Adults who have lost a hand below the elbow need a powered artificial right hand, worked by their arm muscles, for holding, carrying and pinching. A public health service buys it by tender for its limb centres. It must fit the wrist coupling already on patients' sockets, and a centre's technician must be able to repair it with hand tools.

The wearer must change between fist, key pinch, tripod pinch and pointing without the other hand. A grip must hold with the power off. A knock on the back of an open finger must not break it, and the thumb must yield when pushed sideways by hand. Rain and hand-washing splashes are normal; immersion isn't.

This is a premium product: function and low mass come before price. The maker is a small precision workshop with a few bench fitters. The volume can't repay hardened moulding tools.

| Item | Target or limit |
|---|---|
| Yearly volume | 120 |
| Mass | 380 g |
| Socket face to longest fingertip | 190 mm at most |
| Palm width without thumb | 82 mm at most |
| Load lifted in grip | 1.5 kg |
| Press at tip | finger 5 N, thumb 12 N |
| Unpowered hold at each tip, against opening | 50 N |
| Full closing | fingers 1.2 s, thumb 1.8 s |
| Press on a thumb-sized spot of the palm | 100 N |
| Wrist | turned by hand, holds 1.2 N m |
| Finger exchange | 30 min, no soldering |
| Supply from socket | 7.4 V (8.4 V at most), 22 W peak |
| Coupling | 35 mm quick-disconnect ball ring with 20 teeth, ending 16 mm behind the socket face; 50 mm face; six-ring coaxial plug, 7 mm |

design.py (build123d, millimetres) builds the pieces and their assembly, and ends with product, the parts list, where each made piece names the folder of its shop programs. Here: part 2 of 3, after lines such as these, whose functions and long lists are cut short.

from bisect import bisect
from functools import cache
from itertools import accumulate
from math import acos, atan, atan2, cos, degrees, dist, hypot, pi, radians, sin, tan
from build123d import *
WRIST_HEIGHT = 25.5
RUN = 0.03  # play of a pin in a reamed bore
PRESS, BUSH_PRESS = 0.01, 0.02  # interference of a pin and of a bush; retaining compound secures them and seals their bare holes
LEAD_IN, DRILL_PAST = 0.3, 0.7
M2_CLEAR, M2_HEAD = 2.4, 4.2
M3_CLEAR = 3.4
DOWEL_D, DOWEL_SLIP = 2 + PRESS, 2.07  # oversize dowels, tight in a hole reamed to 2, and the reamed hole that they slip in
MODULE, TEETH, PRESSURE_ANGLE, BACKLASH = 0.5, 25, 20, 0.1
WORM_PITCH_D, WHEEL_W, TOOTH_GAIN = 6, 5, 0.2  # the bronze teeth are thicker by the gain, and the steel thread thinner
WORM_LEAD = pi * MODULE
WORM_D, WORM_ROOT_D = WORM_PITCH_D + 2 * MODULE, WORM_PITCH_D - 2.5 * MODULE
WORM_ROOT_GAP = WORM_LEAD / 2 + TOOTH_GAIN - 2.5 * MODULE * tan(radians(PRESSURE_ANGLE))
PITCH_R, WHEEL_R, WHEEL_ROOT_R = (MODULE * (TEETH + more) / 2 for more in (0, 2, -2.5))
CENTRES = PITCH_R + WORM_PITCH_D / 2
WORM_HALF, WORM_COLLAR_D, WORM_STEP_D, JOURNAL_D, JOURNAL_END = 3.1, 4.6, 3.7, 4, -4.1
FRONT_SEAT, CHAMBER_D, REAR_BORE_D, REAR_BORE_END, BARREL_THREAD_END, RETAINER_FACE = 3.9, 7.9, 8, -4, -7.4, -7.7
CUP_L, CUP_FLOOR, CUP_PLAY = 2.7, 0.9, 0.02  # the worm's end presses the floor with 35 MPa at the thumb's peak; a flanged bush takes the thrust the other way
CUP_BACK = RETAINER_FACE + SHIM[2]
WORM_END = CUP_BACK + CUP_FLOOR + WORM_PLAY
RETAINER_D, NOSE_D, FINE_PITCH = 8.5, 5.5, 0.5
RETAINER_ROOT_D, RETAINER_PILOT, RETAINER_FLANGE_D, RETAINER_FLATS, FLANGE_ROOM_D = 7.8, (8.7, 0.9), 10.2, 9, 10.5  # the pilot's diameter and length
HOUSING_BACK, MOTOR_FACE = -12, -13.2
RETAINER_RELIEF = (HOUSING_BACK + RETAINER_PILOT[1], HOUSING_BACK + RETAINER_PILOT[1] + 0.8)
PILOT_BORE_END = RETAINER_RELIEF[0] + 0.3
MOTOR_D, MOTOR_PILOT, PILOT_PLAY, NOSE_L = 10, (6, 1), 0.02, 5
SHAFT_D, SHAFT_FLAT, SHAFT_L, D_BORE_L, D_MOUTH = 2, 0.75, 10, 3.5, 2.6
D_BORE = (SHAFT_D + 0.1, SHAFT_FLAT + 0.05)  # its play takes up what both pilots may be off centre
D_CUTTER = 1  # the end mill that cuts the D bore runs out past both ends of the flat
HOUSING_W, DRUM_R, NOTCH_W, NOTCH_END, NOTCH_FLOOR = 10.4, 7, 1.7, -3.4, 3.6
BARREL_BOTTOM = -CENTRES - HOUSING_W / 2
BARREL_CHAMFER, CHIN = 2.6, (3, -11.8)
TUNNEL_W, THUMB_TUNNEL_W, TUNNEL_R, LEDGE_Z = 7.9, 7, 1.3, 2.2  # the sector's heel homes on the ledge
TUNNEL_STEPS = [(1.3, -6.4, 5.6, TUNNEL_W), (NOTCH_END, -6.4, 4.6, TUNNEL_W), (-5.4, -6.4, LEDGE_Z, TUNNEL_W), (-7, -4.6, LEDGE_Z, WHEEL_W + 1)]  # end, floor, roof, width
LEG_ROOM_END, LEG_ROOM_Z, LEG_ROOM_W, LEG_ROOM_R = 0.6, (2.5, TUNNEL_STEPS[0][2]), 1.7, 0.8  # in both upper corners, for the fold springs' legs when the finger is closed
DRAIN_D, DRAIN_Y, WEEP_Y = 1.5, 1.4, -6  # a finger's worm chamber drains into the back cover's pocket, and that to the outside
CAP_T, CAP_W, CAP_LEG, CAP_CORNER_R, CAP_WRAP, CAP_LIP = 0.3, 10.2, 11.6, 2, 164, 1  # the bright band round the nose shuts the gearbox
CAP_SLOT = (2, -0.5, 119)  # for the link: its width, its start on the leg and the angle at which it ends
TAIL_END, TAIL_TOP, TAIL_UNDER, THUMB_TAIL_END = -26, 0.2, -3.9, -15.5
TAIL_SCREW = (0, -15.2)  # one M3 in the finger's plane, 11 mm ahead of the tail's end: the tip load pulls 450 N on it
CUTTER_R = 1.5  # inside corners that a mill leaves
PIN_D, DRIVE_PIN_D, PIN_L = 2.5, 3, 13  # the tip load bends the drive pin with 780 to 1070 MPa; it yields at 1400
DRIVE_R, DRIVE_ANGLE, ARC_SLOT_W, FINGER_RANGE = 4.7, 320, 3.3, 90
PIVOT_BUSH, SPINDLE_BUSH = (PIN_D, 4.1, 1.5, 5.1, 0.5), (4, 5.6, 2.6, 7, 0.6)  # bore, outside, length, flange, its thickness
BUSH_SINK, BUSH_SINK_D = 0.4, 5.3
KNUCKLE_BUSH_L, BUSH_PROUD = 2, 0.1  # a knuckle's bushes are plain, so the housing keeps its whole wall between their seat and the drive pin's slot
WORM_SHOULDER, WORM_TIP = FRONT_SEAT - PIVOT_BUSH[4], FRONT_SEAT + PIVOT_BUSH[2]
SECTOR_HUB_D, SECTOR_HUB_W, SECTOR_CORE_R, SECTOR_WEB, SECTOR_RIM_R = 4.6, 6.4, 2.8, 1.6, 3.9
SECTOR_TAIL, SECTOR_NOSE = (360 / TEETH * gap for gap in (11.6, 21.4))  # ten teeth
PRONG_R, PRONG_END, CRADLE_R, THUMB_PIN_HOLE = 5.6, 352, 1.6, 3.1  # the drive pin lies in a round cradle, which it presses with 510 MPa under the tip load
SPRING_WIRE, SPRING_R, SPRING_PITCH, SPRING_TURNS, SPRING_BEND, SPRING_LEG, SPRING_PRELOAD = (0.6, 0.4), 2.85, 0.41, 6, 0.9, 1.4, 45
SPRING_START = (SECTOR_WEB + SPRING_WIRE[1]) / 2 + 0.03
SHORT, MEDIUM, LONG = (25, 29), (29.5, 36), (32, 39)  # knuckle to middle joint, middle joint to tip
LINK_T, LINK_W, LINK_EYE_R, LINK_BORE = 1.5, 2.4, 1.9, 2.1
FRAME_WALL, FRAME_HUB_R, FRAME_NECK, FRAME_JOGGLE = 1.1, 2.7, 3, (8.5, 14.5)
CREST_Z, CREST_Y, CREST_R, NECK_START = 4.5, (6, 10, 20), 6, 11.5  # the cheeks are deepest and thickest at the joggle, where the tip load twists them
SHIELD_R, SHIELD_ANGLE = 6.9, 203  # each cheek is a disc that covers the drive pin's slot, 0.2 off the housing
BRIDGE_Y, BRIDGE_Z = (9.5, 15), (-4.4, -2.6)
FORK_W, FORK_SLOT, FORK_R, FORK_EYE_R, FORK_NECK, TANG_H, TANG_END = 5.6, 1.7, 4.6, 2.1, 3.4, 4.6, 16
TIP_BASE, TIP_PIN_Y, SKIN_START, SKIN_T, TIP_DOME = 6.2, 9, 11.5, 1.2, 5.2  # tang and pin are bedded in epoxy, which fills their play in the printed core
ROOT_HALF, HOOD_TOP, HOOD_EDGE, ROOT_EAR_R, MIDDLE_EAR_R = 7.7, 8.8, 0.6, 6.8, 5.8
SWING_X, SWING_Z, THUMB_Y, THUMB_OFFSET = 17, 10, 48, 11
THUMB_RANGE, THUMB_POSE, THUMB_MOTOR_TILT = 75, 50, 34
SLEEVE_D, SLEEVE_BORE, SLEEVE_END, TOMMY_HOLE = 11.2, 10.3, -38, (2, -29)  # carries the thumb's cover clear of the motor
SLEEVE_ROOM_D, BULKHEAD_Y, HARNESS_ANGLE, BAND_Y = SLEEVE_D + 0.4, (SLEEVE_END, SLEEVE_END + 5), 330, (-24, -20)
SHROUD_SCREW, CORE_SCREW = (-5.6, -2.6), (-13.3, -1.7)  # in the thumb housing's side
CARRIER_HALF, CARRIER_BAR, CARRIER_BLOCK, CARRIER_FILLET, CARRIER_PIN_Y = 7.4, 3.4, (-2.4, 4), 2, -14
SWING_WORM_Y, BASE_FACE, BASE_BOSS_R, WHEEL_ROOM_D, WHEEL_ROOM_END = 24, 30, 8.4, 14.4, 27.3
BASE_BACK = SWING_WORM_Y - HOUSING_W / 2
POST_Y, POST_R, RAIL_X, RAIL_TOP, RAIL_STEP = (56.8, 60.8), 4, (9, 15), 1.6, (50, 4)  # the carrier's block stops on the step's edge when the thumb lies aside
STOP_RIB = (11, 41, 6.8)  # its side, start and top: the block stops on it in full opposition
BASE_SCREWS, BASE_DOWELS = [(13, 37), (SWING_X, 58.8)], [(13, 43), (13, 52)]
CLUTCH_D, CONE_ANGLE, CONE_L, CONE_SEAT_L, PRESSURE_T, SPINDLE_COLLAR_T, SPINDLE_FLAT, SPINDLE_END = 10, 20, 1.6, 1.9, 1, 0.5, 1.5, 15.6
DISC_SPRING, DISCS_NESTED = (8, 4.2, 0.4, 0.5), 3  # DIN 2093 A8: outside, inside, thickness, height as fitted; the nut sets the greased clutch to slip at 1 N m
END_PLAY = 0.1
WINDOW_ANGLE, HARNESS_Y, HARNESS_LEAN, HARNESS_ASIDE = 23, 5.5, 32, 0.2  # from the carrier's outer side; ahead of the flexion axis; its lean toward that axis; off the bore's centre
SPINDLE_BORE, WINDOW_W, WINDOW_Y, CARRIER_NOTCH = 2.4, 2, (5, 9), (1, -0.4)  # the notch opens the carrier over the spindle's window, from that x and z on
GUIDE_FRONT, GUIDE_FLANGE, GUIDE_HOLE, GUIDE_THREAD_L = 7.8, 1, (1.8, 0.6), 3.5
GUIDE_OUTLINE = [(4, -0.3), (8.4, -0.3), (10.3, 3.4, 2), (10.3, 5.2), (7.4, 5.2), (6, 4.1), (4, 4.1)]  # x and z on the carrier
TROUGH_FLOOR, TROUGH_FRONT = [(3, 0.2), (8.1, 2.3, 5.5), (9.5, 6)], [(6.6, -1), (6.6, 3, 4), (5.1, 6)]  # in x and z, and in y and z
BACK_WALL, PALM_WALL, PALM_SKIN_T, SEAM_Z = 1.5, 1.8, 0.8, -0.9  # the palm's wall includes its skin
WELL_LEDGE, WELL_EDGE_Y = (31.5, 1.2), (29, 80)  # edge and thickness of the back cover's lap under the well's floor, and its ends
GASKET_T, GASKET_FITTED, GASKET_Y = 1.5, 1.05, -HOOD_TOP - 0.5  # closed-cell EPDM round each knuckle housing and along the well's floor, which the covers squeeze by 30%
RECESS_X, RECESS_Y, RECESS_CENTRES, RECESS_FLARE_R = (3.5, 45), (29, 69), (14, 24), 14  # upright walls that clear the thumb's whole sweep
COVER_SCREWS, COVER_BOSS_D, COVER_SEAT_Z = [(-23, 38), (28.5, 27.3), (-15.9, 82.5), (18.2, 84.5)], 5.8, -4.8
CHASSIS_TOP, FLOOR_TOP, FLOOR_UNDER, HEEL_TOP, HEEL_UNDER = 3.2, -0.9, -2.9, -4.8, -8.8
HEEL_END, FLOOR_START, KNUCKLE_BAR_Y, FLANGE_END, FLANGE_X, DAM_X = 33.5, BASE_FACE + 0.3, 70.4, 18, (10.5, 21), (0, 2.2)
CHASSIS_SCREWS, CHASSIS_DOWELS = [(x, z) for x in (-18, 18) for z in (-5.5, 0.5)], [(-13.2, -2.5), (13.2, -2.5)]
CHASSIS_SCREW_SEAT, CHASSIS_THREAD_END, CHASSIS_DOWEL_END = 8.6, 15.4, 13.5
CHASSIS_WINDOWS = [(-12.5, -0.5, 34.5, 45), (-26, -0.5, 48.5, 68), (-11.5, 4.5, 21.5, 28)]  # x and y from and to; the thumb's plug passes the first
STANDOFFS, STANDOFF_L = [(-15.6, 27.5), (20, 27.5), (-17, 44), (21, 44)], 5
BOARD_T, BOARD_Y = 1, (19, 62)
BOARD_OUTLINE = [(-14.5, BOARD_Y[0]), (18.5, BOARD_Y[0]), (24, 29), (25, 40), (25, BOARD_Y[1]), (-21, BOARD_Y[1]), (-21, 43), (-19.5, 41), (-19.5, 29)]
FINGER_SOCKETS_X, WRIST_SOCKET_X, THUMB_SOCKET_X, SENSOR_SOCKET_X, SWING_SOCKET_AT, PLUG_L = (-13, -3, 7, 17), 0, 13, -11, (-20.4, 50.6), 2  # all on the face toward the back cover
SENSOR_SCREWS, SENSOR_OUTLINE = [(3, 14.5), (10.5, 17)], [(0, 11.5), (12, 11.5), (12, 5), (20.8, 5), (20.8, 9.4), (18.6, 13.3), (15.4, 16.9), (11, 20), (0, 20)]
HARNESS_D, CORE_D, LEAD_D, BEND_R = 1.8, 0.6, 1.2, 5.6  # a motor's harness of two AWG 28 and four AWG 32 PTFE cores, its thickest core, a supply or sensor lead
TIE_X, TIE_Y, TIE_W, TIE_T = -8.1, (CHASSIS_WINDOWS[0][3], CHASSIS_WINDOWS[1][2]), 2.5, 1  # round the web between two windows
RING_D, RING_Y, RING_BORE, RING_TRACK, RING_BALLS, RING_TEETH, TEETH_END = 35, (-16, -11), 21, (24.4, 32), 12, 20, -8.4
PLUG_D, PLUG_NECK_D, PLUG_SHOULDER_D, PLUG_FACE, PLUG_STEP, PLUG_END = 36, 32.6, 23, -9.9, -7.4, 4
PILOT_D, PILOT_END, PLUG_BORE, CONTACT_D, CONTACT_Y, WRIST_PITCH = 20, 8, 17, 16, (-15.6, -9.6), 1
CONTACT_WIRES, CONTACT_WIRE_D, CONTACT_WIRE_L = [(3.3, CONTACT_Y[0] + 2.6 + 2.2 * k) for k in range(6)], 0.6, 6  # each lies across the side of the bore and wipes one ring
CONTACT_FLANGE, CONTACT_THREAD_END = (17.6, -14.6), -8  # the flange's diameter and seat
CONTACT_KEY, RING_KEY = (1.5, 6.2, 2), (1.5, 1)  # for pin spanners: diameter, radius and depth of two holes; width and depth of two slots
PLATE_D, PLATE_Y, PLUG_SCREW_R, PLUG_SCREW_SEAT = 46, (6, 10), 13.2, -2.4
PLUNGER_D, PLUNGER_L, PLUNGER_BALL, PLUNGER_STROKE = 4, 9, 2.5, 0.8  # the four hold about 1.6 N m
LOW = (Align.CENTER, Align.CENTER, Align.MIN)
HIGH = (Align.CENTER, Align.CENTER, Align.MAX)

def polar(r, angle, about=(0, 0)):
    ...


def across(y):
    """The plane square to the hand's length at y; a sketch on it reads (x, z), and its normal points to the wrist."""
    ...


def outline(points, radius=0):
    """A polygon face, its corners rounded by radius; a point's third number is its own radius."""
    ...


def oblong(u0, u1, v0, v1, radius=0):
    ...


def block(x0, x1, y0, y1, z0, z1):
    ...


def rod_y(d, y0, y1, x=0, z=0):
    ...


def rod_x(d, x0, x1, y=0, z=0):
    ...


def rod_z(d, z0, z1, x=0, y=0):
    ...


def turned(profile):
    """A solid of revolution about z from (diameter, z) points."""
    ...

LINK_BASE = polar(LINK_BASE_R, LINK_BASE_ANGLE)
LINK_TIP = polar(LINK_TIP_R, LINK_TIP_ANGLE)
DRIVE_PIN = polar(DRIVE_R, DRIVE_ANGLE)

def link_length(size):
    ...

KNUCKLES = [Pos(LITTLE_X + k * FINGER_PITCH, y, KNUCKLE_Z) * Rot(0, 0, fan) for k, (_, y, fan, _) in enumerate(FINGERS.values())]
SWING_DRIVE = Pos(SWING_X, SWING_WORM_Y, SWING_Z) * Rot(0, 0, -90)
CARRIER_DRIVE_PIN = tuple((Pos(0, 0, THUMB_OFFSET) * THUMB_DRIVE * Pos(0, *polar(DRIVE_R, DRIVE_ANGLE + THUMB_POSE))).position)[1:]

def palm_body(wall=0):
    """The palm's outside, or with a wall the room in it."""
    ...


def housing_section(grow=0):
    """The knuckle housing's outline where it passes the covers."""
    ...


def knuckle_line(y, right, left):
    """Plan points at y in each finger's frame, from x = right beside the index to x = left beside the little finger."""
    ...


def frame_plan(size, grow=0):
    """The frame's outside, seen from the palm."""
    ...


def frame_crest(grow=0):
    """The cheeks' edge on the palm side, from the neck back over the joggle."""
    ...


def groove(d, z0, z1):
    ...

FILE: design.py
def make_ball_ring_outer():
    face, back = RING_Y
    track = PLUG_FACE - 0.2
    with BuildPart() as ring:
        add(turned([(RING_TRACK[1], face), (RING_D - 0.8, face), (RING_D, face + 0.4), (RING_D, back), (PLUG_NECK_D - 2, back + 0.6), (PLUG_NECK_D - 2, track),
                    (PLUG_SHOULDER_D + 0.6, track), (PLUG_SHOULDER_D + 0.6, back - 0.5), (RING_TRACK[1], back - 0.5)]))
        with BuildSketch(Plane.XY.offset(back - 0.2)):  # teeth that lock in the socket's half
            with PolarLocations(RING_D / 2 - 0.55, RING_TEETH):
                Rectangle(1, 1.6)
        extrude(amount=TEETH_END - back + 0.2)
        with Locations((0, 0, PLUG_FACE - PLUNGER_STROKE + PLUNGER_BALL / 2)):
            with PolarLocations(PLUG_SCREW_R, RING_TEETH):  # detents
                Sphere(PLUNGER_BALL / 2, rotation=(90, 0, 0), mode=Mode.SUBTRACT)
    return ring.part


def make_ball_ring_inner():
    face, back = RING_Y
    cage, circle = RING_TRACK[1] - 0.1, sum(RING_TRACK) / 4
    with BuildPart() as ring:
        add(turned([(RING_BORE, face), (RING_TRACK[0], face), (RING_TRACK[0], face + 0.6), (cage, face + 0.6), (cage, back - 0.55), (PLUG_SHOULDER_D + 0.4, back - 0.55),
                    (PLUG_SHOULDER_D + 0.4, back), (RING_BORE, back)]))
        with Locations((0, 0, face + 1.8)):
            with PolarLocations(circle, RING_BALLS):
                Cylinder(1.7, 2.4, mode=Mode.SUBTRACT)
                Sphere(1.4)
        with Locations((0, 0, face)):
            Box(RING_TRACK[0] + 1, RING_KEY[0], RING_KEY[1], rotation=(0, 0, 180 / RING_BALLS), align=LOW, mode=Mode.SUBTRACT)
    return ring.part


def make_contact_socket():
    face, back = CONTACT_Y
    flange, seat = CONTACT_FLANGE
    with BuildPart() as socket:  # takes the socket's six-ring coaxial plug of 7 mm
        add(turned([(8.4, face), (flange - 0.6, face), (flange, face + LEAD_IN), (flange, seat), (CONTACT_D, seat), (CONTACT_D, back), (13, back), (13, 2), (0, 2), (0, 0), (7, 0), (7, face + 0.7)]))
        add([Pos(0, *place) * make_contact_spring() for place in CONTACT_WIRES], mode=Mode.SUBTRACT)
        add([rod_z(CONTACT_KEY[0], face, face + CONTACT_KEY[2], side * CONTACT_KEY[1]) for side in (-1, 1)], mode=Mode.SUBTRACT)
    return socket.part


def make_contact_spring():
    with BuildPart() as wire:
        add(rod_x(CONTACT_WIRE_D, -CONTACT_WIRE_L / 2, CONTACT_WIRE_L / 2))
    return wire.part


# ---------------------------------------------------------------- worm drives

def barrel_chamfers(side, bottom):
    return [outline([(s * (side + 1), bottom + BARREL_CHAMFER + 1), (s * (side - BARREL_CHAMFER - 1), bottom - 1), (s * (side + 1), bottom - 1)]) for s in (-1, 1)]


def worm_bores():
    """The retainer's spot face, pilot and thread, the thrust cup's seat, the worm chamber and the front bush's seat, in one line."""
    pilot = RETAINER_PILOT[0]
    return Pos(0, 0, -CENTRES) * Rot(-90, 0, 0) * turned([
        (0, MOTOR_FACE - 1), (FLANGE_ROOM_D, MOTOR_FACE - 1), (FLANGE_ROOM_D, HOUSING_BACK), (pilot, HOUSING_BACK), (pilot, PILOT_BORE_END), (RETAINER_D, PILOT_BORE_END), (RETAINER_D, BARREL_THREAD_END),
        (REAR_BORE_D, BARREL_THREAD_END), (REAR_BORE_D, REAR_BORE_END), (CHAMBER_D, REAR_BORE_END), (CHAMBER_D, FRONT_SEAT), (PIVOT_BUSH[1], FRONT_SEAT), (PIVOT_BUSH[1], DRUM_R + 1), (0, DRUM_R + 1)])


def drive_housing(tunnel_w, tail_end, slot_range, tail_r=0):
    """What the finger's and the thumb's housing share."""
    side = HOUSING_W / 2
    slack = degrees((ARC_SLOT_W - DRIVE_PIN_D) / 2 / DRIVE_R)
    with BuildPart(mode=Mode.PRIVATE) as housing:
        with BuildSketch(Plane.YZ) as profile:
            add(outline([(DRUM_R, 0), (0, TAIL_TOP), (tail_end, TAIL_TOP, tail_r), (tail_end, TAIL_UNDER), (HOUSING_BACK, TAIL_UNDER, CUTTER_R), (HOUSING_BACK, BARREL_BOTTOM),
                         (CHIN[0], BARREL_BOTTOM), (DRUM_R, CHIN[1])]))
            Circle(DRUM_R)
            fillet(profile.vertices().sort_by_distance((-DRUM_R, TAIL_TOP, 0))[0], 1.3)
        extrude(amount=side, both=True)
        with BuildSketch(across(DRUM_R + 1)):
            add(barrel_chamfers(side, BARREL_BOTTOM))
        extrude(amount=DRUM_R - HOUSING_BACK + 2, mode=Mode.SUBTRACT)
        add(worm_bores(), mode=Mode.SUBTRACT)
        for end, floor, roof, width in TUNNEL_STEPS:  # the sector's room
            with BuildSketch(across(DRUM_R + 1)):
                half = min(width, tunnel_w) / 2
                add(oblong(-half, half, floor, roof, TUNNEL_R))
            extrude(amount=DRUM_R + 1 - end, mode=Mode.SUBTRACT)
        with BuildSketch(Plane.YZ):  # the ends of the drive pin's slot are the stops
            SlotArc(Edge.make_circle(DRIVE_R, start_angle=DRIVE_ANGLE + slack, end_angle=DRIVE_ANGLE + slot_range - slack), ARC_SLOT_W)
            Circle(PIVOT_BUSH[1] / 2)
        extrude(amount=side, both=True, mode=Mode.SUBTRACT)
    return housing.part


def tail_plan(grow=0):
    """The finger housing's tail, seen from the palm."""
    side = HOUSING_W / 2 + grow
    return outline([(side, 10), (-side, 10), (-side, TAIL_END - grow, 2 + grow), (side, TAIL_END - grow, 2 + grow)])


def make_knuckle_housing():
    with BuildPart() as housing:
        add(drive_housing(TUNNEL_W, TAIL_END, FINGER_RANGE))
        extrude(tail_plan(), amount=20, both=True, mode=Mode.INTERSECT)
        add(rod_z(3, TAIL_UNDER, TAIL_TOP, *TAIL_SCREW), mode=Mode.SUBTRACT)
        extrude(Pos(0, 0, NOTCH_FLOOR) * oblong(-NOTCH_W / 2, NOTCH_W / 2, NOTCH_END, DRUM_R + 1, 0.8), amount=DRUM_R, mode=Mode.SUBTRACT)
        with BuildSketch(across(DRUM_R + 1)):
            add(oblong(TUNNEL_W / 2 - LEG_ROOM_W, TUNNEL_W / 2, *LEG_ROOM_Z, LEG_ROOM_R))
            mirror(about=Plane.YZ)
        extrude(amount=DRUM_R + 1 - LEG_ROOM_END, mode=Mode.SUBTRACT)
        add(rod_x(DOWEL_D - PRESS, -HOUSING_W, HOUSING_W, *LINK_BASE), mode=Mode.SUBTRACT)
        add(rod_z(DRAIN_D, BARREL_BOTTOM, -CENTRES, 0, DRAIN_Y), mode=Mode.SUBTRACT)
    return housing.part


def cap_blank(top):
    """The gearbox cap's outline, from the end of its leg up to top."""
    half = CAP_W / 2
    return outline([(-half, -CAP_LEG, CAP_CORNER_R), (half, -CAP_LEG, CAP_CORNER_R), (half, top), (-half, top)])


def make_thumb_cap():
    with BuildPart() as cap:
        with BuildSketch(Plane.YZ):
            Circle(DRUM_R + CAP_T)
            Circle(DRUM_R, mode=Mode.SUBTRACT)
            add(outline([(0, 0), (20, 0), (0, 20), polar(20, CAP_WRAP)]), mode=Mode.INTERSECT)
            add([oblong(DRUM_R, DRUM_R + CAP_T, -CAP_LEG, 0), Rot(0, 0, CAP_WRAP) * oblong(DRUM_R, DRUM_R + CAP_T, 0, CAP_LIP)])
        extrude(amount=CAP_W, both=True)
        extrude(across(0) * cap_blank(10), amount=10, both=True, mode=Mode.INTERSECT)
    return cap.part


def make_gearbox_cap():
    slot_w, slot_start, slot_end = CAP_SLOT
    band = make_thumb_cap()
    with BuildPart() as cap:
        add(band)
        with BuildSketch(Plane.YZ):
            add(outline([(0, 0), (0, slot_start), (20, slot_start), (0, 20), polar(20, slot_end)]))
        extrude(amount=slot_w / 2, both=True, mode=Mode.SUBTRACT)
    return cap.part


def make_thumb_housing():
    side = HOUSING_W / 2
    with BuildPart() as housing:
        add(drive_housing(THUMB_TUNNEL_W, THUMB_TAIL_END, THUMB_RANGE, 1.9))
        add([rod_x(BUSH_SINK_D, side - BUSH_SINK, side), rod_x(BUSH_SINK_D, -side, BUSH_SINK - side)], mode=Mode.SUBTRACT)
        add([rod_x(2, -HOUSING_W, HOUSING_W, *at) for at in (SHROUD_SCREW, CORE_SCREW)], mode=Mode.SUBTRACT)
        add(rod_y(SLEEVE_ROOM_D, THUMB_TAIL_END, HOUSING_BACK, 0, -CENTRES), mode=Mode.SUBTRACT)
    return housing.part


def d_section(d, *flats):
    with BuildSketch(mode=Mode.PRIVATE) as shape:
        Circle(d / 2)
        add([oblong(flat, 3 * flat, -d, d) for flat in flats], mode=Mode.SUBTRACT)
    return shape.sketch.face()


def worm_profile(stock=0):
    """(diameter, z) from the motor's end on; stock is left on the journals and thrust faces for grinding."""
    rear, front, end, shoulder = JOURNAL_D + stock, PIN_D + stock, WORM_END - stock / 2, WORM_SHOULDER + stock / 2
    return [(rear - 0.3, end), (rear, end + 0.25), (rear, JOURNAL_END), (WORM_COLLAR_D, JOURNAL_END), (WORM_COLLAR_D, -WORM_HALF), (WORM_D, 0.5 - WORM_HALF),
            (WORM_D, WORM_HALF - 0.5), (WORM_COLLAR_D, WORM_HALF), (WORM_STEP_D, WORM_HALF), (WORM_STEP_D, shoulder), (front, shoulder), (front, WORM_TIP - LEAD_IN), (front - 2 * LEAD_IN, WORM_TIP)]


D_FLAT_W = 2 * ((D_BORE[0] / 2) ** 2 - D_BORE[1] ** 2) ** 0.5


def make_worm():
    root, top = WORM_ROOT_D / 2, WORM_D / 2 + 0.1
    low, high = WORM_ROOT_GAP / 2, WORM_ROOT_GAP / 2 + (top - root) * tan(radians(PRESSURE_ANGLE))
    one_turn = Solid.sweep(Plane.XZ * outline([(root, -low), (top, -high), (top, high), (root, low)]), Wire([Edge.make_helix(WORM_LEAD, WORM_LEAD, WORM_PITCH_D / 2)]), is_frenet=True)
    with BuildPart() as worm:
        add(Rot(0, 0, 90) * turned([(0, WORM_END + D_MOUTH / 2), (D_MOUTH, WORM_END), *worm_profile(), (0, WORM_TIP)]))
        for k in range(-3, 3):
            add(Pos(0, 0, k * WORM_LEAD) * one_turn, mode=Mode.SUBTRACT)
        with BuildSketch(Plane.XY.offset(WORM_END)):
            add(d_section(*D_BORE))
            with Locations((D_BORE[1] - D_CUTTER / 2, 0)):
                SlotCenterToCenter(D_FLAT_W, D_CUTTER, rotation=90)
        extrude(amount=D_BORE_L, mode=Mode.SUBTRACT)
    return worm.part


def gap_flank(r, z, side):
    """The point at radius r and height z to which the hob cuts a tooth gap, or the worm laps it."""
    reach, slope, angles = acos(WHEEL_ROOT_R / r), tan(radians(PRESSURE_ANGLE)), []
    for k in range(-40, 41):
        swing = reach * k / 40
        along, below = r * sin(swing), CENTRES - r * cos(swing)
        for radius, wider, twist in ((below, 0, 2 * z / WORM_PITCH_D), (hypot(z, below), BACKLASH, atan2(z, below))):
            half_thread = (WORM_LEAD / 2 - TOOTH_GAIN + wider) / 2 - (radius - WORM_PITCH_D / 2) * slope
            angles.append(swing + (side * half_thread + MODULE / 2 * twist - along) / PITCH_R)
    return (*polar(r, degrees(max(angles) if side > 0 else min(angles))), z)


@cache
def toothed_disc():
    """A worm wheel whose flanks are hollow, and wrap the worm."""
    sections, heights, depth = [], (0.5, 0.9, 1.2, 1.7, WHEEL_W / 2 + 0.05), WHEEL_R + 0.2 - WHEEL_ROOT_R
    for z in (*(-z for z in heights[::-1]), 0, *heights):
        left, right = ([gap_flank(WHEEL_ROOT_R + share * depth, z, side) for share in (0, 0.08, 0.25, 0.6, 1)] for side in (-1, 1))
        flanks = [Edge.make_spline(points, parameters=[0, 0.12, 0.3, 0.62, 1]) for points in (left, right)]
        sections.append(Wire([*flanks, Edge.make_line(left[0], right[0]), Edge.make_line(left[-1], right[-1])]))
    gap = Solid.make_loft(sections)
    with BuildPart(mode=Mode.PRIVATE) as wheel:
        Cylinder(WHEEL_R, WHEEL_W)
        with PolarLocations(0, TEETH, 180 / TEETH):
            add(gap, mode=Mode.SUBTRACT)
    return wheel.part


def sector(toothed, edge):
    """Teeth on a hub, from the tail round to the points of edge."""
    with BuildPart(mode=Mode.PRIVATE) as gear:
        add(toothed_disc() if toothed else rod_z(2 * WHEEL_R, -WHEEL_W / 2, WHEEL_W / 2))
        with BuildSketch():
            add(outline([(0, 0), *edge, polar(20, 45), polar(20, 120), polar(20, SECTOR_TAIL)]))
            with BuildSketch():  # what lies beyond the nose has no teeth
                add(outline([(0, 0), polar(20, SECTOR_NOSE), polar(20, 30)]))
                Circle(PRONG_R, mode=Mode.SUBTRACT)
        extrude(amount=WHEEL_W, both=True, mode=Mode.SUBTRACT)
        Cylinder(SECTOR_CORE_R, WHEEL_W)
        Cylinder(SECTOR_HUB_D / 2, SECTOR_HUB_W)
        Hole((PIN_D + RUN) / 2)
    return gear.part


def make_finger_sector(toothed=True):
    with BuildPart() as gear:
        add(sector(toothed, [polar(20, SECTOR_NOSE)]))
        with Locations(polar(CRADLE_R - DRIVE_PIN_D / 2, DRIVE_ANGLE + 90, DRIVE_PIN)):
            Hole(CRADLE_R)
        with BuildSketch(Plane.XY.offset(SECTOR_WEB / 2), Plane.XY.offset(-SECTOR_WEB / 2 - WHEEL_W)):  # room for the springs' coils
            Circle(SECTOR_RIM_R)
            Circle(SECTOR_HUB_D / 2, mode=Mode.SUBTRACT)
        extrude(amount=WHEEL_W, mode=Mode.SUBTRACT)
        with BuildSketch():  # the heel stops the drive where the finger is straight
            add(oblong(-PRONG_R, -PIN_D / 2 - 0.2, 0, LEDGE_Z))
            Circle(PRONG_R, mode=Mode.INTERSECT)
        extrude(amount=SECTOR_WEB / 2, both=True)
    return gear.part


def thumb_sector_blank(toothed=False):
    return sector(toothed, [polar(SECTOR_CORE_R, DRIVE_ANGLE + 90), polar(PRONG_R, PRONG_END), polar(20, PRONG_END)])


def make_thumb_sector():
    with BuildPart() as gear:
        add(thumb_sector_blank(toothed=True))
        with Locations(DRIVE_PIN):
            Hole(THUMB_PIN_HOLE / 2)
    return gear.part


def cone_d(depth):
    """The clutch cone's diameter at that depth in the wheel."""
    return CLUTCH_D - 2 * depth * tan(radians(CONE_ANGLE))


def cone_seat(side):
    face, floor = side * WHEEL_W / 2, side * (WHEEL_W / 2 - CONE_SEAT_L)
    return [(CLUTCH_D, face), (cone_d(CONE_SEAT_L), floor), (SPINDLE_BUSH[0], floor)]


def make_swing_wheel():
    with BuildPart() as wheel:
        add(toothed_disc())
        Hole((SPINDLE_BUSH[0] + RUN) / 2)
        add([turned([*cone_seat(side), (SPINDLE_BUSH[0], side * WHEEL_W / 2)]) for side in (-1, 1)], mode=Mode.SUBTRACT)
    return wheel.part


RETAINER_NOSE = [(RETAINER_ROOT_D - 0.2, RETAINER_FACE), (RETAINER_ROOT_D - 0.2, RETAINER_FACE - 0.25), (RETAINER_D, RETAINER_FACE - DRILL_PAST), (RETAINER_D, RETAINER_RELIEF[0]),
                 (RETAINER_PILOT[0] - PILOT_PLAY, RETAINER_RELIEF[0] - 0.15), (RETAINER_PILOT[0] - PILOT_PLAY, HOUSING_BACK)]
MOTOR_SEAT = [(MOTOR_PILOT[0] + PILOT_PLAY + d, MOTOR_FACE + z) for d, z in ((2 * LEAD_IN, 0), (0, LEAD_IN), (0, MOTOR_PILOT[1] + 0.3))]


def motor_mount(rear):
    """A nose that is screwed home on its shoulder, with the gearmotor's seat; rear: the profile from the shoulder to the motor's face."""
    with BuildPart(mode=Mode.PRIVATE) as mount:
        add(turned([*RETAINER_NOSE, *rear, *MOTOR_SEAT, (NOSE_D, MOTOR_SEAT[-1][1]), (NOSE_D, RETAINER_FACE)]))
        add(groove(RETAINER_ROOT_D, *RETAINER_RELIEF), mode=Mode.SUBTRACT)
    return mount.part


def make_bearing_retainer():
    with BuildPart() as ring:
        add(motor_mount([(RETAINER_FLANGE_D, HOUSING_BACK), (RETAINER_FLANGE_D, MOTOR_FACE)]))
        Box(RETAINER_FLATS, 40, 40, mode=Mode.INTERSECT)
    return ring.part


CUP_D, CUP_MOUTH = REAR_BORE_D - CUP_PLAY, CUP_BACK + CUP_L
CUP_OUTSIDE = [(CUP_D - 2 * LEAD_IN, CUP_MOUTH), (CUP_D, CUP_MOUTH - LEAD_IN), (CUP_D, CUP_BACK)]
CUP_INSIDE = [(JOURNAL_D + RUN + LEAD_IN, CUP_MOUTH), (JOURNAL_D + RUN, CUP_MOUTH - LEAD_IN / 2), (JOURNAL_D + RUN, CUP_BACK + CUP_FLOOR), (D_MOUTH, CUP_BACK + CUP_FLOOR)]


def make_thrust_cup():
    """The worm's rear bearing: its wall takes 400 N under the tip load, and its floor the thrust."""
    with BuildPart() as cup:
        add(turned([*CUP_OUTSIDE, (D_MOUTH, CUP_BACK), *CUP_INSIDE[::-1]]))
    return cup.part


SLEEVE_OUTSIDE = [(SLEEVE_D, HOUSING_BACK), (SLEEVE_D, SLEEVE_END + 0.8), (SLEEVE_D - 0.3, SLEEVE_END)]

def make_thumb_sleeve():
    """The thumb's bone: it seats on the housing, shuts in the worm's bearings, and holds the gearmotor by its nose alone."""
    with BuildPart() as sleeve:
        add(motor_mount([*SLEEVE_OUTSIDE, (SLEEVE_BORE, SLEEVE_END), (SLEEVE_BORE, MOTOR_FACE)]))
        add(rod_x(TOMMY_HOLE[0], -SLEEVE_D, SLEEVE_D, 0, TOMMY_HOLE[1]), mode=Mode.SUBTRACT)
    return sleeve.part


def bush_seat(outside, length):
    return [(outside - 0.3, length), (outside + BUSH_PRESS, length - LEAD_IN), (outside + BUSH_PRESS, 0)]


def bush_profile(sizes):
    _, outside, length, flange, thick = sizes
    return [*bush_seat(outside, length), (flange, 0), (flange, -thick)]


def bush(sizes):
    with BuildPart(mode=Mode.PRIVATE) as part:
        add(turned([(sizes[0] + RUN, sizes[2]), *bush_profile(sizes), (sizes[0] + RUN, -sizes[4])]))
    return part.part


def make_pivot_bush():
    return bush(PIVOT_BUSH)


def make_knuckle_bush():
    with BuildPart() as part:
        add(turned([(PIN_D + RUN, KNUCKLE_BUSH_L), *bush_seat(PIVOT_BUSH[1], KNUCKLE_BUSH_L), (PIN_D + RUN, 0)]))
    return part.part


def make_spindle_bush():
    return bush(SPINDLE_BUSH)


def make_pin(d, length):
    with BuildPart() as pin:
        Cylinder(d / 2, length, align=LOW)
        chamfer(pin.edges().filter_by(GeomType.CIRCLE), d / 10)
    return pin.part


def spring_layout():
    """Angles of the fold spring's two legs, the angle that each bend takes from the coil, and the radius at which the legs begin."""
    leg_r = ((SPRING_R + SPRING_BEND) ** 2 - SPRING_BEND ** 2) ** 0.5
    hook = SECTOR_TAIL - degrees(SPRING_WIRE[0] / 2 / SECTOR_RIM_R)
    leg = DRIVE_ANGLE + 90 - degrees(acos((DRIVE_PIN_D + SPRING_WIRE[0]) / 2 / DRIVE_R))
    return hook, leg + SPRING_TURNS * 360, degrees(atan(SPRING_BEND / leg_r)), leg_r


def make_fold_spring(hand):
    """Torsion spring on the sector's hub: one leg lies behind the sector's rim, the other holds the drive pin on the sector's flank."""
    hook, leg, lost, leg_r = spring_layout()
    deep, thick = SPRING_WIRE
    z0 = SPRING_START
    z1 = z0 + SPRING_PITCH * (leg - hook - 2 * lost) / 360
    with BuildPart() as spring:
        add(turned([(2 * SPRING_R + s * deep, hand * z) for s, z in ((-1, z0 - thick / 2), (1, z0 - thick / 2), (1, z1 + thick / 2), (-1, z1 + thick / 2))]))
        for angle, z, side in ((hook, z0, 1), (leg, z1, -1)):
            with BuildSketch(Plane.XY.offset(hand * z).rotated((0, 0, angle))):
                with Locations((leg_r, side * SPRING_BEND)):
                    Circle(SPRING_BEND + deep / 2 - 0.01)
                    Circle(SPRING_BEND - deep / 2 + 0.01, mode=Mode.SUBTRACT)
                add(oblong(0, leg_r, -side, side * SPRING_BEND), mode=Mode.INTERSECT)
                add(oblong(leg_r, leg_r + SPRING_LEG, -deep / 2, deep / 2))
            extrude(amount=thick / 2, both=True)
    return spring.part


# ---------------------------------------------------------------- finger skeleton

def make_finger_frame(size):
    length, wide = size[0], PIN_L / 2 - FRAME_WALL
    inside = [(wide, -10), (wide, FRAME_JOGGLE[0] - 0.6, 3), (FRAME_NECK, NECK_START, 3), (FRAME_NECK, length + 10)]
    with BuildPart() as frame:
        with BuildSketch(Plane.YZ) as cheek:
            heel = polar(SHIELD_R, SHIELD_ANGLE)
            Circle(SHIELD_R)
            add(outline([(10, FRAME_HUB_R), (-2, FRAME_HUB_R, FRAME_HUB_R), heel, polar(20, SHIELD_ANGLE), (10, -20)]), mode=Mode.INTERSECT)
            add(outline([(0, FRAME_HUB_R), (0, BRIDGE_Z[0]), (BRIDGE_Y[1], BRIDGE_Z[0], 3), (length - 5, -1.2, 2), (length - 0.4, -FRAME_HUB_R, 1),
                         (length + FRAME_HUB_R, -FRAME_HUB_R, FRAME_HUB_R - 0.1), (length + FRAME_HUB_R, FRAME_HUB_R, FRAME_HUB_R - 0.1), *frame_crest()]))
            fillet(cheek.vertices().sort_by_distance((0, FRAME_HUB_R, 0))[0], 3)
            fillet(cheek.vertices().sort_by_distance((*heel, 0))[0], 1)
            fillet(cheek.vertices().sort_by_distance((DRIVE_R, BRIDGE_Z[0], 0))[0], 6)
            with Locations((0, 0), (length, 0)):
                Circle((PIN_D - PRESS) / 2, mode=Mode.SUBTRACT)
            with Locations(DRIVE_PIN):
                Circle((DRIVE_PIN_D - PRESS) / 2, mode=Mode.SUBTRACT)
        extrude(amount=PIN_L, both=True)
        extrude(frame_plan(size), amount=10, both=True, mode=Mode.INTERSECT)
        with BuildPart(mode=Mode.SUBTRACT):
            extrude(outline(inside + [(-x, *rest) for x, *rest in inside[::-1]]), amount=10, both=True)
            add(block(-10, 10, *BRIDGE_Y, -11, BRIDGE_Z[1]), mode=Mode.SUBTRACT)
    return frame.part


def make_finger_fork():
    side = FORK_W / 2
    with BuildPart() as fork:
        with BuildSketch(Plane.YZ) as profile:
            Circle(FORK_R)
            with Locations(LINK_TIP):
                Circle(FORK_EYE_R)
            upper = [(0, FORK_NECK), (TIP_PIN_Y - 1, FORK_NECK), (TIP_PIN_Y + 0.6, TANG_H / 2, CUTTER_R), (TANG_END, TANG_H / 2, 1)]
            add(outline(upper + [(y, -z, *r) for y, z, *r in upper[::-1]]))
            fillet([v for v in profile.vertices() if abs(hypot(v.X, v.Y) - FORK_R) < 1e-3], CUTTER_R)
            Circle(PIVOT_BUSH[1] / 2, mode=Mode.SUBTRACT)
            with Locations(LINK_TIP, (TIP_PIN_Y, 0)):
                Circle((DOWEL_D - PRESS) / 2, mode=Mode.SUBTRACT)
        extrude(amount=side, both=True)
        add(block(-FORK_SLOT / 2, FORK_SLOT / 2, -10, TIP_BASE, -10, 10), mode=Mode.SUBTRACT)
        add([rod_x(BUSH_SINK_D, side - BUSH_SINK, side), rod_x(BUSH_SINK_D, -side, BUSH_SINK - side)], mode=Mode.SUBTRACT)
    return fork.part


def make_finger_link(size):
    length = link_length(size)
    with BuildPart() as link:
        with BuildSketch() as blank:
            add(oblong(0, length, -LINK_W / 2, LINK_W / 2))
            with Locations((0, 0), (length, 0)):
                Circle(LINK_EYE_R)
            fillet([v for v in blank.vertices() if abs(abs(v.Y) - LINK_W / 2) < 1e-3], 1)
            with Locations((0, 0), (length, 0)):
                Circle(LINK_BORE / 2, mode=Mode.SUBTRACT)
        extrude(amount=LINK_T / 2, both=True)
    return link.part


# ---------------------------------------------------------------- thumb swing

CARRIER_Y = (BASE_FACE + SPINDLE_BUSH[4] + END_PLAY - THUMB_Y, POST_Y[0] - SPINDLE_BUSH[4] - END_PLAY - THUMB_Y)
SPINDLE_COLLAR, PRESSURE_Y = SWING_WORM_Y + WHEEL_W / 2, SWING_WORM_Y - WHEEL_W / 2 - PRESSURE_T
NUT_Y, SPINDLE_THREAD_END, SPINDLE_FLAT_END = PRESSURE_Y - 2 * ((DISCS_NESTED - 1) * DISC_SPRING[2] + DISC_SPRING[3]), PRESSURE_Y - 0.4, PRESSURE_Y + PRESSURE_T + CONE_SEAT_L
SPINDLE_PROFILE = [(3.2, SPINDLE_END), (SPINDLE_BUSH[0], SPINDLE_END + 0.4), (SPINDLE_BUSH[0], SPINDLE_COLLAR - CONE_L), (cone_d(CONE_L), SPINDLE_COLLAR - CONE_L), (CLUTCH_D, SPINDLE_COLLAR),
                   (CLUTCH_D, SPINDLE_COLLAR + SPINDLE_COLLAR_T), (SPINDLE_BUSH[0], SPINDLE_COLLAR + SPINDLE_COLLAR_T), (SPINDLE_BUSH[0], POST_Y[1] - 1), (3.4, POST_Y[1] - 1 + LEAD_IN)]
PRESSURE_PROFILE = [(cone_d(CONE_L), PRESSURE_T + CONE_L), (CLUTCH_D, PRESSURE_T), (CLUTCH_D, 0)]
PRESSURE_BORE = (SPINDLE_BUSH[0] + 0.1, SPINDLE_FLAT + 0.05)
CROSS_PIN_D = 1.5
SPINDLE_TIP, SPINDLE_BORE_END = SPINDLE_PROFILE[-1][1], THUMB_Y + WINDOW_Y[0] - LEAD_IN
SPINDLE_IN_CARRIER = Pos(0, -THUMB_Y, 0) * Rot(-90, 0, 0) * Rot(0, 0, -WINDOW_ANGLE)


def harness_way():
    """The harness's fixed way on the carrier: from the outer ear down the guide, in at the spindle's window, and along its bore."""
    out, up = Vector(1, 0, 0).rotate(Axis.Y, -WINDOW_ANGLE), Vector(0, *polar(1, 90 + HARNESS_LEAN))
    knee = Vector(0, HARNESS_Y, 0) - out * HARNESS_ASIDE
    window, bore = knee + out * BEND_R, knee + (0, BEND_R, 0)
    ear = window + (out + up) * BEND_R * tan(radians(out.get_angle(up) / 2))
    return [Edge.make_tangent_arc(ear, -up, window), Edge.make_tangent_arc(window, -out, bore), Edge.make_line(bore, (bore.X, SPINDLE_TIP - THUMB_Y, bore.Z))]


def spindle_window():
    with BuildPart(mode=Mode.PRIVATE) as window:
        with BuildSketch(Plane.YZ.shift_origin((0, 0, THUMB_Y + sum(WINDOW_Y) / 2))):
            SlotOverall(WINDOW_Y[1] - WINDOW_Y[0], WINDOW_W, rotation=90)
        extrude(amount=CARRIER_BAR)
    return window.part


def carrier_notch(x1, y1):
    """In front of the block, out to x1 and forward to y1."""
    (x0, z0), y0 = CARRIER_NOTCH, CARRIER_BLOCK[1]
    return Solid.extrude(Plane.YZ.offset(x0) * outline([(y0, z0, CUTTER_R), (y1, z0), (y1, CARRIER_BAR), (y0, CARRIER_BAR)]), (x1 - x0, 0, 0))


def make_thumb_carrier():
    inner = PIN_L / 2 - FRAME_WALL
    y0, y1 = CARRIER_BLOCK
    half = [(CARRIER_BAR, CARRIER_Y[0]), (CARRIER_BAR, y0, CARRIER_FILLET), (CARRIER_HALF, y0), (CARRIER_HALF, y1), (CARRIER_BAR, y1, CARRIER_FILLET), (CARRIER_BAR, CARRIER_Y[1])]
    with BuildPart() as carrier:
        extrude(outline(half + [(-x, *rest) for x, *rest in half[::-1]]), amount=CARRIER_BAR, both=True)
        with BuildSketch(Plane.YZ.offset(inner), Plane.YZ.offset(-CARRIER_HALF)):
            top = THUMB_OFFSET + FRAME_HUB_R
            add(outline([(y0, 0), (y1, CARRIER_BAR), (FRAME_HUB_R - 0.3, top, 2.6), (-SHIELD_R, top, 2.6), (-SHIELD_R, CARRIER_BAR + 3, 3), (y0, CARRIER_BAR + 0.6, CUTTER_R)]))
        extrude(amount=CARRIER_HALF - inner)
        add(rod_x(PIN_D - PRESS, -10, 10, 0, THUMB_OFFSET), mode=Mode.SUBTRACT)
        add(rod_x(DRIVE_PIN_D - PRESS, -10, 10, *CARRIER_DRIVE_PIN), mode=Mode.SUBTRACT)
        add(rod_y(SPINDLE_BUSH[0] + RUN, *CARRIER_Y), mode=Mode.SUBTRACT)
        add(rod_x(CROSS_PIN_D, -10, 10, CARRIER_PIN_Y), mode=Mode.SUBTRACT)
        add(carrier_notch(CARRIER_HALF, CARRIER_Y[1]), mode=Mode.SUBTRACT)
        thread_end = CARRIER_HALF - GUIDE_THREAD_L
        add([rod_x(2, thread_end, CARRIER_HALF, *GUIDE_HOLE), rod_x(1.6, thread_end - DRILL_PAST, thread_end, *GUIDE_HOLE)], mode=Mode.SUBTRACT)
    return carrier.part


def guide_body():
    return Solid.extrude(across(CARRIER_BLOCK[1]) * outline(GUIDE_OUTLINE), (0, GUIDE_FRONT - CARRIER_BLOCK[1], 0))


def guide_trough():
    """Its floor bends the harness up to the ear, and its front leans it toward the flexion axis; the carrier's block is its back."""
    with BuildPart(mode=Mode.PRIVATE) as trough:
        extrude(across(0) * outline([*TROUGH_FLOOR, (TROUGH_FLOOR[0][0], TROUGH_FLOOR[-1][1])]), amount=GUIDE_FRONT, both=True)
        extrude(Plane.YZ * outline([*TROUGH_FRONT, (0, TROUGH_FRONT[-1][1]), (0, TROUGH_FRONT[0][1])]), amount=20, both=True, mode=Mode.INTERSECT)
    return trough.part


def make_harness_guide():
    (y, z), r = GUIDE_HOLE, CARRIER_BLOCK[1] - GUIDE_HOLE[0]
    with BuildPart() as guide:
        add(guide_body())
        add(guide_trough(), mode=Mode.SUBTRACT)
        add(block(0, CARRIER_BAR + CARRIER_FILLET, 0, CARRIER_BLOCK[1] + CARRIER_FILLET / 3, -5, 10), mode=Mode.SUBTRACT)  # clears the foot of the carrier's fillet
        with BuildSketch(Plane.YZ.offset(CARRIER_HALF)):
            add(outline([(y - r, z - r, r - 0.2), (GUIDE_FRONT, z - r), (GUIDE_FRONT, z), (y + r, z), (y + r, z + r), (y - r, z + r, r - 0.2)]))
            with Locations(GUIDE_HOLE):
                Circle(M2_CLEAR / 2, mode=Mode.SUBTRACT)
        extrude(amount=GUIDE_FLANGE)
    return guide.part


def make_harness_sealant():
    way = Wire(harness_way())
    with BuildPart() as potting:  # beds the harness in guide, notch and spindle: it holds it to the carrier, and shuts the bore
        add([guide_body() & guide_trough(), carrier_notch(GUIDE_OUTLINE[0][0], GUIDE_FRONT)])
        add(rod_y(SPINDLE_BUSH[0], *CARRIER_Y) - SPINDLE_IN_CARRIER * spindle_window(), mode=Mode.SUBTRACT)
        add(rod_y(SPINDLE_BORE, WINDOW_Y[0], SPINDLE_TIP - THUMB_Y - LEAD_IN))
        add(Solid.sweep(Face(Wire.make_circle(HARNESS_D / 2, Plane(way @ 0, z_dir=way % 0))), way), mode=Mode.SUBTRACT)
    return potting.part


def make_thumb_base():
    back, front, bottom = SWING_X + HOUSING_BACK, SWING_X + DRUM_R, SWING_Z + BARREL_BOTTOM
    with BuildPart() as base:
        with BuildSketch(across(BASE_FACE)):
            left, right, top = SWING_X - BASE_BOSS_R, SWING_X + BASE_BOSS_R, SWING_Z + BASE_BOSS_R
            add(outline([(back, bottom), (front, bottom), (front, 4, 3), (right, 7, 3), (right, top, BASE_BOSS_R - 0.1), (left, top, BASE_BOSS_R - 0.1), (left, 8.6, 2), (back, 6.4)]))
        extrude(amount=BASE_FACE - BASE_BACK)
        with BuildSketch(Plane.XY.offset(FLOOR_TOP)):  # rail to the front post
            add(outline([(RAIL_X[0], BASE_FACE), (RAIL_X[1], BASE_FACE), (RAIL_X[1], POST_Y[0]), (SWING_X + POST_R, POST_Y[0]), (SWING_X + POST_R, POST_Y[1]), (RAIL_X[0], POST_Y[1], 2.5)]))
        extrude(amount=RAIL_TOP - FLOOR_TOP)
        add(block(*RAIL_X, BASE_FACE, RAIL_STEP[0], FLOOR_TOP, RAIL_STEP[1]))
        add(block(RAIL_X[0], *STOP_RIB[:2], RAIL_STEP[0], FLOOR_TOP, STOP_RIB[2]))
        with BuildSketch(across(POST_Y[1])):
            add(oblong(SWING_X - POST_R, SWING_X + POST_R, FLOOR_TOP, SWING_Z))
            with Locations((SWING_X, SWING_Z)):
                Circle(POST_R)
        extrude(amount=POST_Y[1] - POST_Y[0])
        add(rod_y(WHEEL_ROOM_D, BASE_BACK, WHEEL_ROOM_END, SWING_X, SWING_Z), mode=Mode.SUBTRACT)
        add(rod_y(SPINDLE_BUSH[1], BASE_BACK, POST_Y[1], SWING_X, SWING_Z), mode=Mode.SUBTRACT)
        add(SWING_DRIVE * worm_bores(), mode=Mode.SUBTRACT)
        for d, places in ((2, BASE_SCREWS), (DOWEL_D - PRESS, BASE_DOWELS)):
            add([rod_z(d, FLOOR_TOP, RAIL_STEP[1], x, y) for x, y in places], mode=Mode.SUBTRACT)
        add(rod_z(1.6, FLOOR_TOP, RAIL_STEP[1] + DRILL_PAST, *BASE_SCREWS[1]), mode=Mode.SUBTRACT)
    return base.part


def make_thumb_spindle():
    with BuildPart() as spindle:
        add(turned([(0, SPINDLE_END), *SPINDLE_PROFILE, (SPINDLE_BORE + 0.4, SPINDLE_TIP), (SPINDLE_BORE, SPINDLE_TIP - 0.2), (SPINDLE_BORE, SPINDLE_BORE_END), (0, SPINDLE_BORE_END - 0.4)]))
        add(spindle_window(), mode=Mode.SUBTRACT)  # its edges are rounded by hand
        add([block(x, x + 2, -5, 5, SPINDLE_END, SPINDLE_FLAT_END) for x in (SPINDLE_FLAT, -SPINDLE_FLAT - 2)], mode=Mode.SUBTRACT)  # they key the pressure cone
        add(Rot(0, 0, WINDOW_ANGLE) * rod_x(CROSS_PIN_D, -5, 5, 0, THUMB_Y + CARRIER_PIN_Y), mode=Mode.SUBTRACT)
    return spindle.part


def make_pressure_cone():
    d, flat = PRESSURE_BORE
    with BuildPart() as cone:
        add(turned([(0, PRESSURE_T + CONE_L), *PRESSURE_PROFILE, (0, 0)]))
        extrude(d_section(d, flat, -flat), amount=PRESSURE_T + CONE_L, mode=Mode.SUBTRACT)
    return cone.part


# ---------------------------------------------------------------- chassis and boards

MODULE_SCREWS = [tuple((knuckle * Pos(*TAIL_SCREW)).position)[:2] for knuckle in KNUCKLES]


def chassis_plan():
    first, *line, last = knuckle_line(-HOOD_TOP - 2.2, 34.2, -32.6)
    return outline([(-FLANGE_X[1], PLATE_Y[1]), (-8, PLATE_Y[1]), (-8, FLANGE_END, 3), (8, FLANGE_END, 3), (8, PLATE_Y[1]), (FLANGE_X[1], PLATE_Y[1]), (FLANGE_X[1], FLANGE_END + 1, 3),
                    (29.1, 23, 2), (32.7, 30.6, 5), (35.4, 45, 10), (35.6, KNUCKLE_BAR_Y - 4, 5), (*first, 2), *line, (*last, 2), (-32.9, 76, 10), (-31.8, 62, 10), (-29.6, 45, 10), (-25.5, 31, 10),
                    (-FLANGE_X[1], FLANGE_END + 1, 3)])


def make_chassis():
    with BuildPart() as chassis:
        add(block(-40, 25, PLATE_Y[1], HEEL_END, HEEL_UNDER, HEEL_TOP))  # heel, under the swing motor
        add(block(-40, 25, FLOOR_START, HEEL_END, HEEL_TOP, FLOOR_UNDER))
        with BuildSketch(Plane.XY.offset(FLOOR_UNDER)):  # floor, over the finger motors
            add(outline([(-40, FLOOR_START), (25.6, FLOOR_START, CUTTER_R), (25.6, 20), (40, 20), (40, 100), (-40, 100)]))
        extrude(amount=FLOOR_TOP - FLOOR_UNDER)
        with BuildSketch(Plane.XY.offset(FLOOR_TOP)):  # knuckle bar, two ribs and a screw pad
            add(outline([(RECESS_CENTRES[1] + 1, KNUCKLE_BAR_Y), (30.5, KNUCKLE_BAR_Y + 1.8), (40, KNUCKLE_BAR_Y + 12.6), (40, 100), (-40, 100),
                         (-40, FLOOR_START), (-19.5, FLOOR_START), (-19.5, 41, 2), (-27, 46, 3), (-29, KNUCKLE_BAR_Y, 3.5), (DAM_X[0], KNUCKLE_BAR_Y, 3.5),
                         (DAM_X[0], FLOOR_START), (DAM_X[1], FLOOR_START), (DAM_X[1], KNUCKLE_BAR_Y, 3.5)]))
            add(oblong(25.6, 40, 20, FLOOR_START - 0.45))
        extrude(amount=CHASSIS_TOP - FLOOR_TOP)
        add([block(x0, x1, PLATE_Y[1], FLANGE_END, HEEL_TOP, CHASSIS_TOP) for x0, x1 in (FLANGE_X, (-FLANGE_X[1], -FLANGE_X[0]))])
        add([rod_z(5, HEEL_UNDER, FLOOR_UNDER, x, y) for x, y in STANDOFFS[2:]])
        extrude(chassis_plan(), amount=10, both=True, mode=Mode.INTERSECT)
        for knuckle in KNUCKLES:  # a pocket locates each finger module
            extrude(knuckle * Pos(0, 0, TAIL_TOP) * tail_plan(0.05), amount=-5, mode=Mode.SUBTRACT)
        for d, places in ((2, STANDOFFS), (M3_CLEAR, MODULE_SCREWS), (DOWEL_SLIP, BASE_DOWELS), (M2_CLEAR, BASE_SCREWS + COVER_SCREWS)):
            with Locations(*places):
                Hole(d / 2)
        with BuildSketch():
            add([oblong(*window, 3.1) for window in CHASSIS_WINDOWS])
        extrude(amount=10, both=True, mode=Mode.SUBTRACT)
        for d, core, end, places in ((2.5, 2.05, CHASSIS_THREAD_END, CHASSIS_SCREWS), (DOWEL_SLIP, 1.9, CHASSIS_DOWEL_END, CHASSIS_DOWELS)):
            add([rod_y(d, PLATE_Y[1], end, x, z) for x, z in places], mode=Mode.SUBTRACT)
            add([rod_y(core, end, end + DRILL_PAST, x, z) for x, z in places], mode=Mode.SUBTRACT)
    return chassis.part


def make_knuckle_gasket():
    with BuildPart() as gasket:
        with BuildSketch():
            add(housing_section(GASKET_T))
            add(housing_section(), mode=Mode.SUBTRACT)
        extrude(amount=GASKET_T)
    return gasket.part


def make_well_gasket():
    middle = (FLOOR_UNDER + FLOOR_TOP) / 2
    reach = Pos(0, 0, middle) * oblong(WELL_LEDGE[0], 45, *WELL_EDGE_Y) & palm_body(BACK_WALL - GASKET_T + GASKET_FITTED)
    with BuildPart() as gasket:
        with BuildSketch(Plane.XY.offset(FLOOR_UNDER)):
            add(Pos(0, 0, -middle) * reach.face())
            add(chassis_plan(), mode=Mode.SUBTRACT)
        extrude(amount=FLOOR_TOP - FLOOR_UNDER)
    return gasket.part


def make_base_sealant():
    with BuildPart() as bead:  # fills the joint between the thumb base and the well's floor
        add(block(SWING_X + HOUSING_BACK, SWING_X + DRUM_R, BASE_FACE, FLOOR_START, FLOOR_UNDER, FLOOR_TOP))
    return bead.part


def bare_board(points, holes):
    with BuildPart(mode=Mode.PRIVATE) as board:
        extrude(outline(points), amount=BOARD_T)
        with Locations(*holes):
            Hole(1.1)
    return board.part


def make_main_board():
    return bare_board(BOARD_OUTLINE, STANDOFFS)


def make_sensor_board():
    return bare_board([(x, -z) for x, z in SENSOR_OUTLINE], [(x, -z) for x, z in SENSOR_SCREWS])


# ---------------------------------------------------------------- bought parts

def make_gearmotor(lengths):
    head, can, encoder = lengths
    with BuildPart() as motor:
        Cylinder(MOTOR_D / 2, head + can + encoder, align=HIGH)
        chamfer(motor.edges().filter_by(GeomType.CIRCLE), LEAD_IN)
        add([groove(MOTOR_D - 0.5, -z - 0.2, -z + 0.2) for z in (head, head + can)], mode=Mode.SUBTRACT)
        Cylinder(MOTOR_PILOT[0] / 2, MOTOR_PILOT[1], align=LOW)
        Cylinder(NOSE_D / 2, NOSE_L, align=LOW)
        chamfer(motor.edges().sort_by(Axis.Z)[-1], LEAD_IN)
        add(rod_z(SHAFT_D + 0.06, -3, NOSE_L), mode=Mode.SUBTRACT)
    return motor.part


def make_motor_shaft():
    with BuildPart() as shaft:
        add(rod_z(SHAFT_D, -2.9, SHAFT_L))
        chamfer(shaft.edges().sort_by(Axis.Z)[-1], 0.4)
        add(block(SHAFT_FLAT, 2, -2, 2, SHAFT_L - 4, SHAFT_L), mode=Mode.SUBTRACT)
    return shaft.part


def make_cap_screw(d, length):
    head, key = {2: (3.8, 1.5), 2.5: (4.5, 2), 3: (5.5, 2.5)}[d]
    with BuildPart() as screw:
        add(turned([(0, -length), (0.76 * d, -length), (d, 0.12 * d - length), (d, 0), (head, 0), (head, 0.9 * d), (head - 0.15 * d, d), (0, d)]))
        with BuildSketch(Plane.XY.offset(d)):
            RegularPolygon(key / 2, 6, major_radius=False)
        extrude(amount=-0.55 * d, mode=Mode.SUBTRACT)
    return screw.part


def make_sleeve(outside, bore, z0, z1):
    with BuildPart() as sleeve:
        add(rod_z(outside, z0, z1))
        Hole(bore / 2)
    return sleeve.part


def make_thin_nut():
    with BuildPart() as nut:
        with BuildSketch():
            RegularPolygon(3.5, 6, major_radius=False)
            Circle(2, mode=Mode.SUBTRACT)
        extrude(amount=2)
        add(turned([(0, 0), (7, 0), (8.2, 0.45), (8.2, 1.55), (7, 2), (0, 2)]), mode=Mode.INTERSECT)
    return nut.part


def make_disc_spring():
    outside, inside, thick, height = DISC_SPRING
    with BuildPart() as disc:
        add(turned([(outside, 0), (outside, thick), (inside, height), (inside, height - thick)]))
    return disc.part


def make_standoff():
    with BuildPart() as standoff:
        with BuildSketch():
            RegularPolygon(2, 6, major_radius=False)
        extrude(amount=STANDOFF_L)
        Cylinder(1, 3, align=HIGH)
        add(rod_z(2, 1, STANDOFF_L), mode=Mode.SUBTRACT)
    return standoff.part


def make_magnet():
    with BuildPart() as magnet:
        Cylinder(2, 2, align=LOW)
        chamfer(magnet.edges().filter_by(GeomType.CIRCLE), 0.2)
    return magnet.part


def make_o_ring(sizes):
    with BuildPart() as ring:
        Torus(sum(sizes) / 2, sizes[1] / 2)
    return ring.part


def make_plunger_body():
    with BuildPart() as body:
        Cylinder(PLUNGER_D / 2, PLUNGER_L, align=HIGH)
        chamfer(body.edges().filter_by(GeomType.CIRCLE), LEAD_IN)
        add([rod_z(PLUNGER_BALL - 0.03, -0.15, 0), rod_z(PLUNGER_BALL + 0.1, -5.5, -0.15)], mode=Mode.SUBTRACT)
        add(block(-3, 3, -0.3, 0.3, -PLUNGER_L, 0.7 - PLUNGER_L), mode=Mode.SUBTRACT)
    return body.part


def make_plunger_ball():
    with BuildPart() as ball:
        with Locations((0, 0, PLUNGER_STROKE - PLUNGER_BALL / 2)):
            Sphere(PLUNGER_BALL / 2)
    return ball.part


def make_harness_tie():
    def loop(grow):
        y0, y1, middle = TIE_Y[0] - grow, TIE_Y[1] + grow, sum(TIE_Y) / 2
        low, shoulder, top = FLOOR_UNDER - grow, FLOOR_TOP + grow / 2, FLOOR_TOP + HARNESS_D + grow
        return outline([(y0, low), (y1, low), (y1, shoulder), (middle + 0.6 + grow / 2, top), (middle - 0.6 - grow / 2, top), (y0, shoulder)], grow)

    with BuildPart() as tie:
        with BuildSketch(Plane.YZ.offset(TIE_X)):
            add(loop(TIE_T))
            add(loop(0), mode=Mode.SUBTRACT)
        extrude(amount=TIE_W / 2, both=True)
        with Locations((TIE_X, sum(TIE_Y) / 2, FLOOR_TOP + HARNESS_D + TIE_T / 2)):
            Box(4.7, 5, 3.6, align=LOW)
    return tie.part


def make_harness_band():
    def round_both(grow):
        big, small, apart = SLEEVE_D / 2 + grow, HARNESS_D / 2 + grow, (SLEEVE_D + HARNESS_D) / 2
        angle = degrees(acos((big - small) / apart))
        with BuildSketch(mode=Mode.PRIVATE) as hull:
            Circle(big)
            with Locations((apart, 0)):
                Circle(small)
            add(outline([polar(big, angle), polar(small, angle, (apart, 0)), polar(small, -angle, (apart, 0)), polar(big, -angle)]))
        return hull.sketch

    with BuildPart() as band:
        extrude(round_both(0.25) - round_both(0), amount=BAND_Y[1] - BAND_Y[0], dir=(0, 0, 1))
    return band.part


def make_connector(sizes):
    """A side-entry socket on z = 0 with its keyed plug in it; the mouth lies on y = 0 and faces +y."""
    width, depth, height = sizes
    with BuildPart() as connector:
        add(block(-width / 2, width / 2, -depth, 0, 0, height))
        add(block(0.6 - width / 2, width / 2 - 0.6, 0, PLUG_L, 0.3, height - 0.4))
        add(block(-0.6, 0.6, 0, PLUG_L - 0.5, height - 0.4, height))
    return connector.part


# ---------------------------------------------------------------- places

HAND = Pos(0, 0, WRIST_HEIGHT)
ALONG_X, AGAINST_X, ALONG_Y, AGAINST_Y, DOWN = Plane.YZ.location, Rot(0, -90, 0), Rot(-90, 0, 0), Rot(90, 0, 0), Rot(0, 180, 0)
WRIST = HAND * ALONG_Y
SIZE_NAMES = {SHORT: "short", MEDIUM: "medium", LONG: "long"}
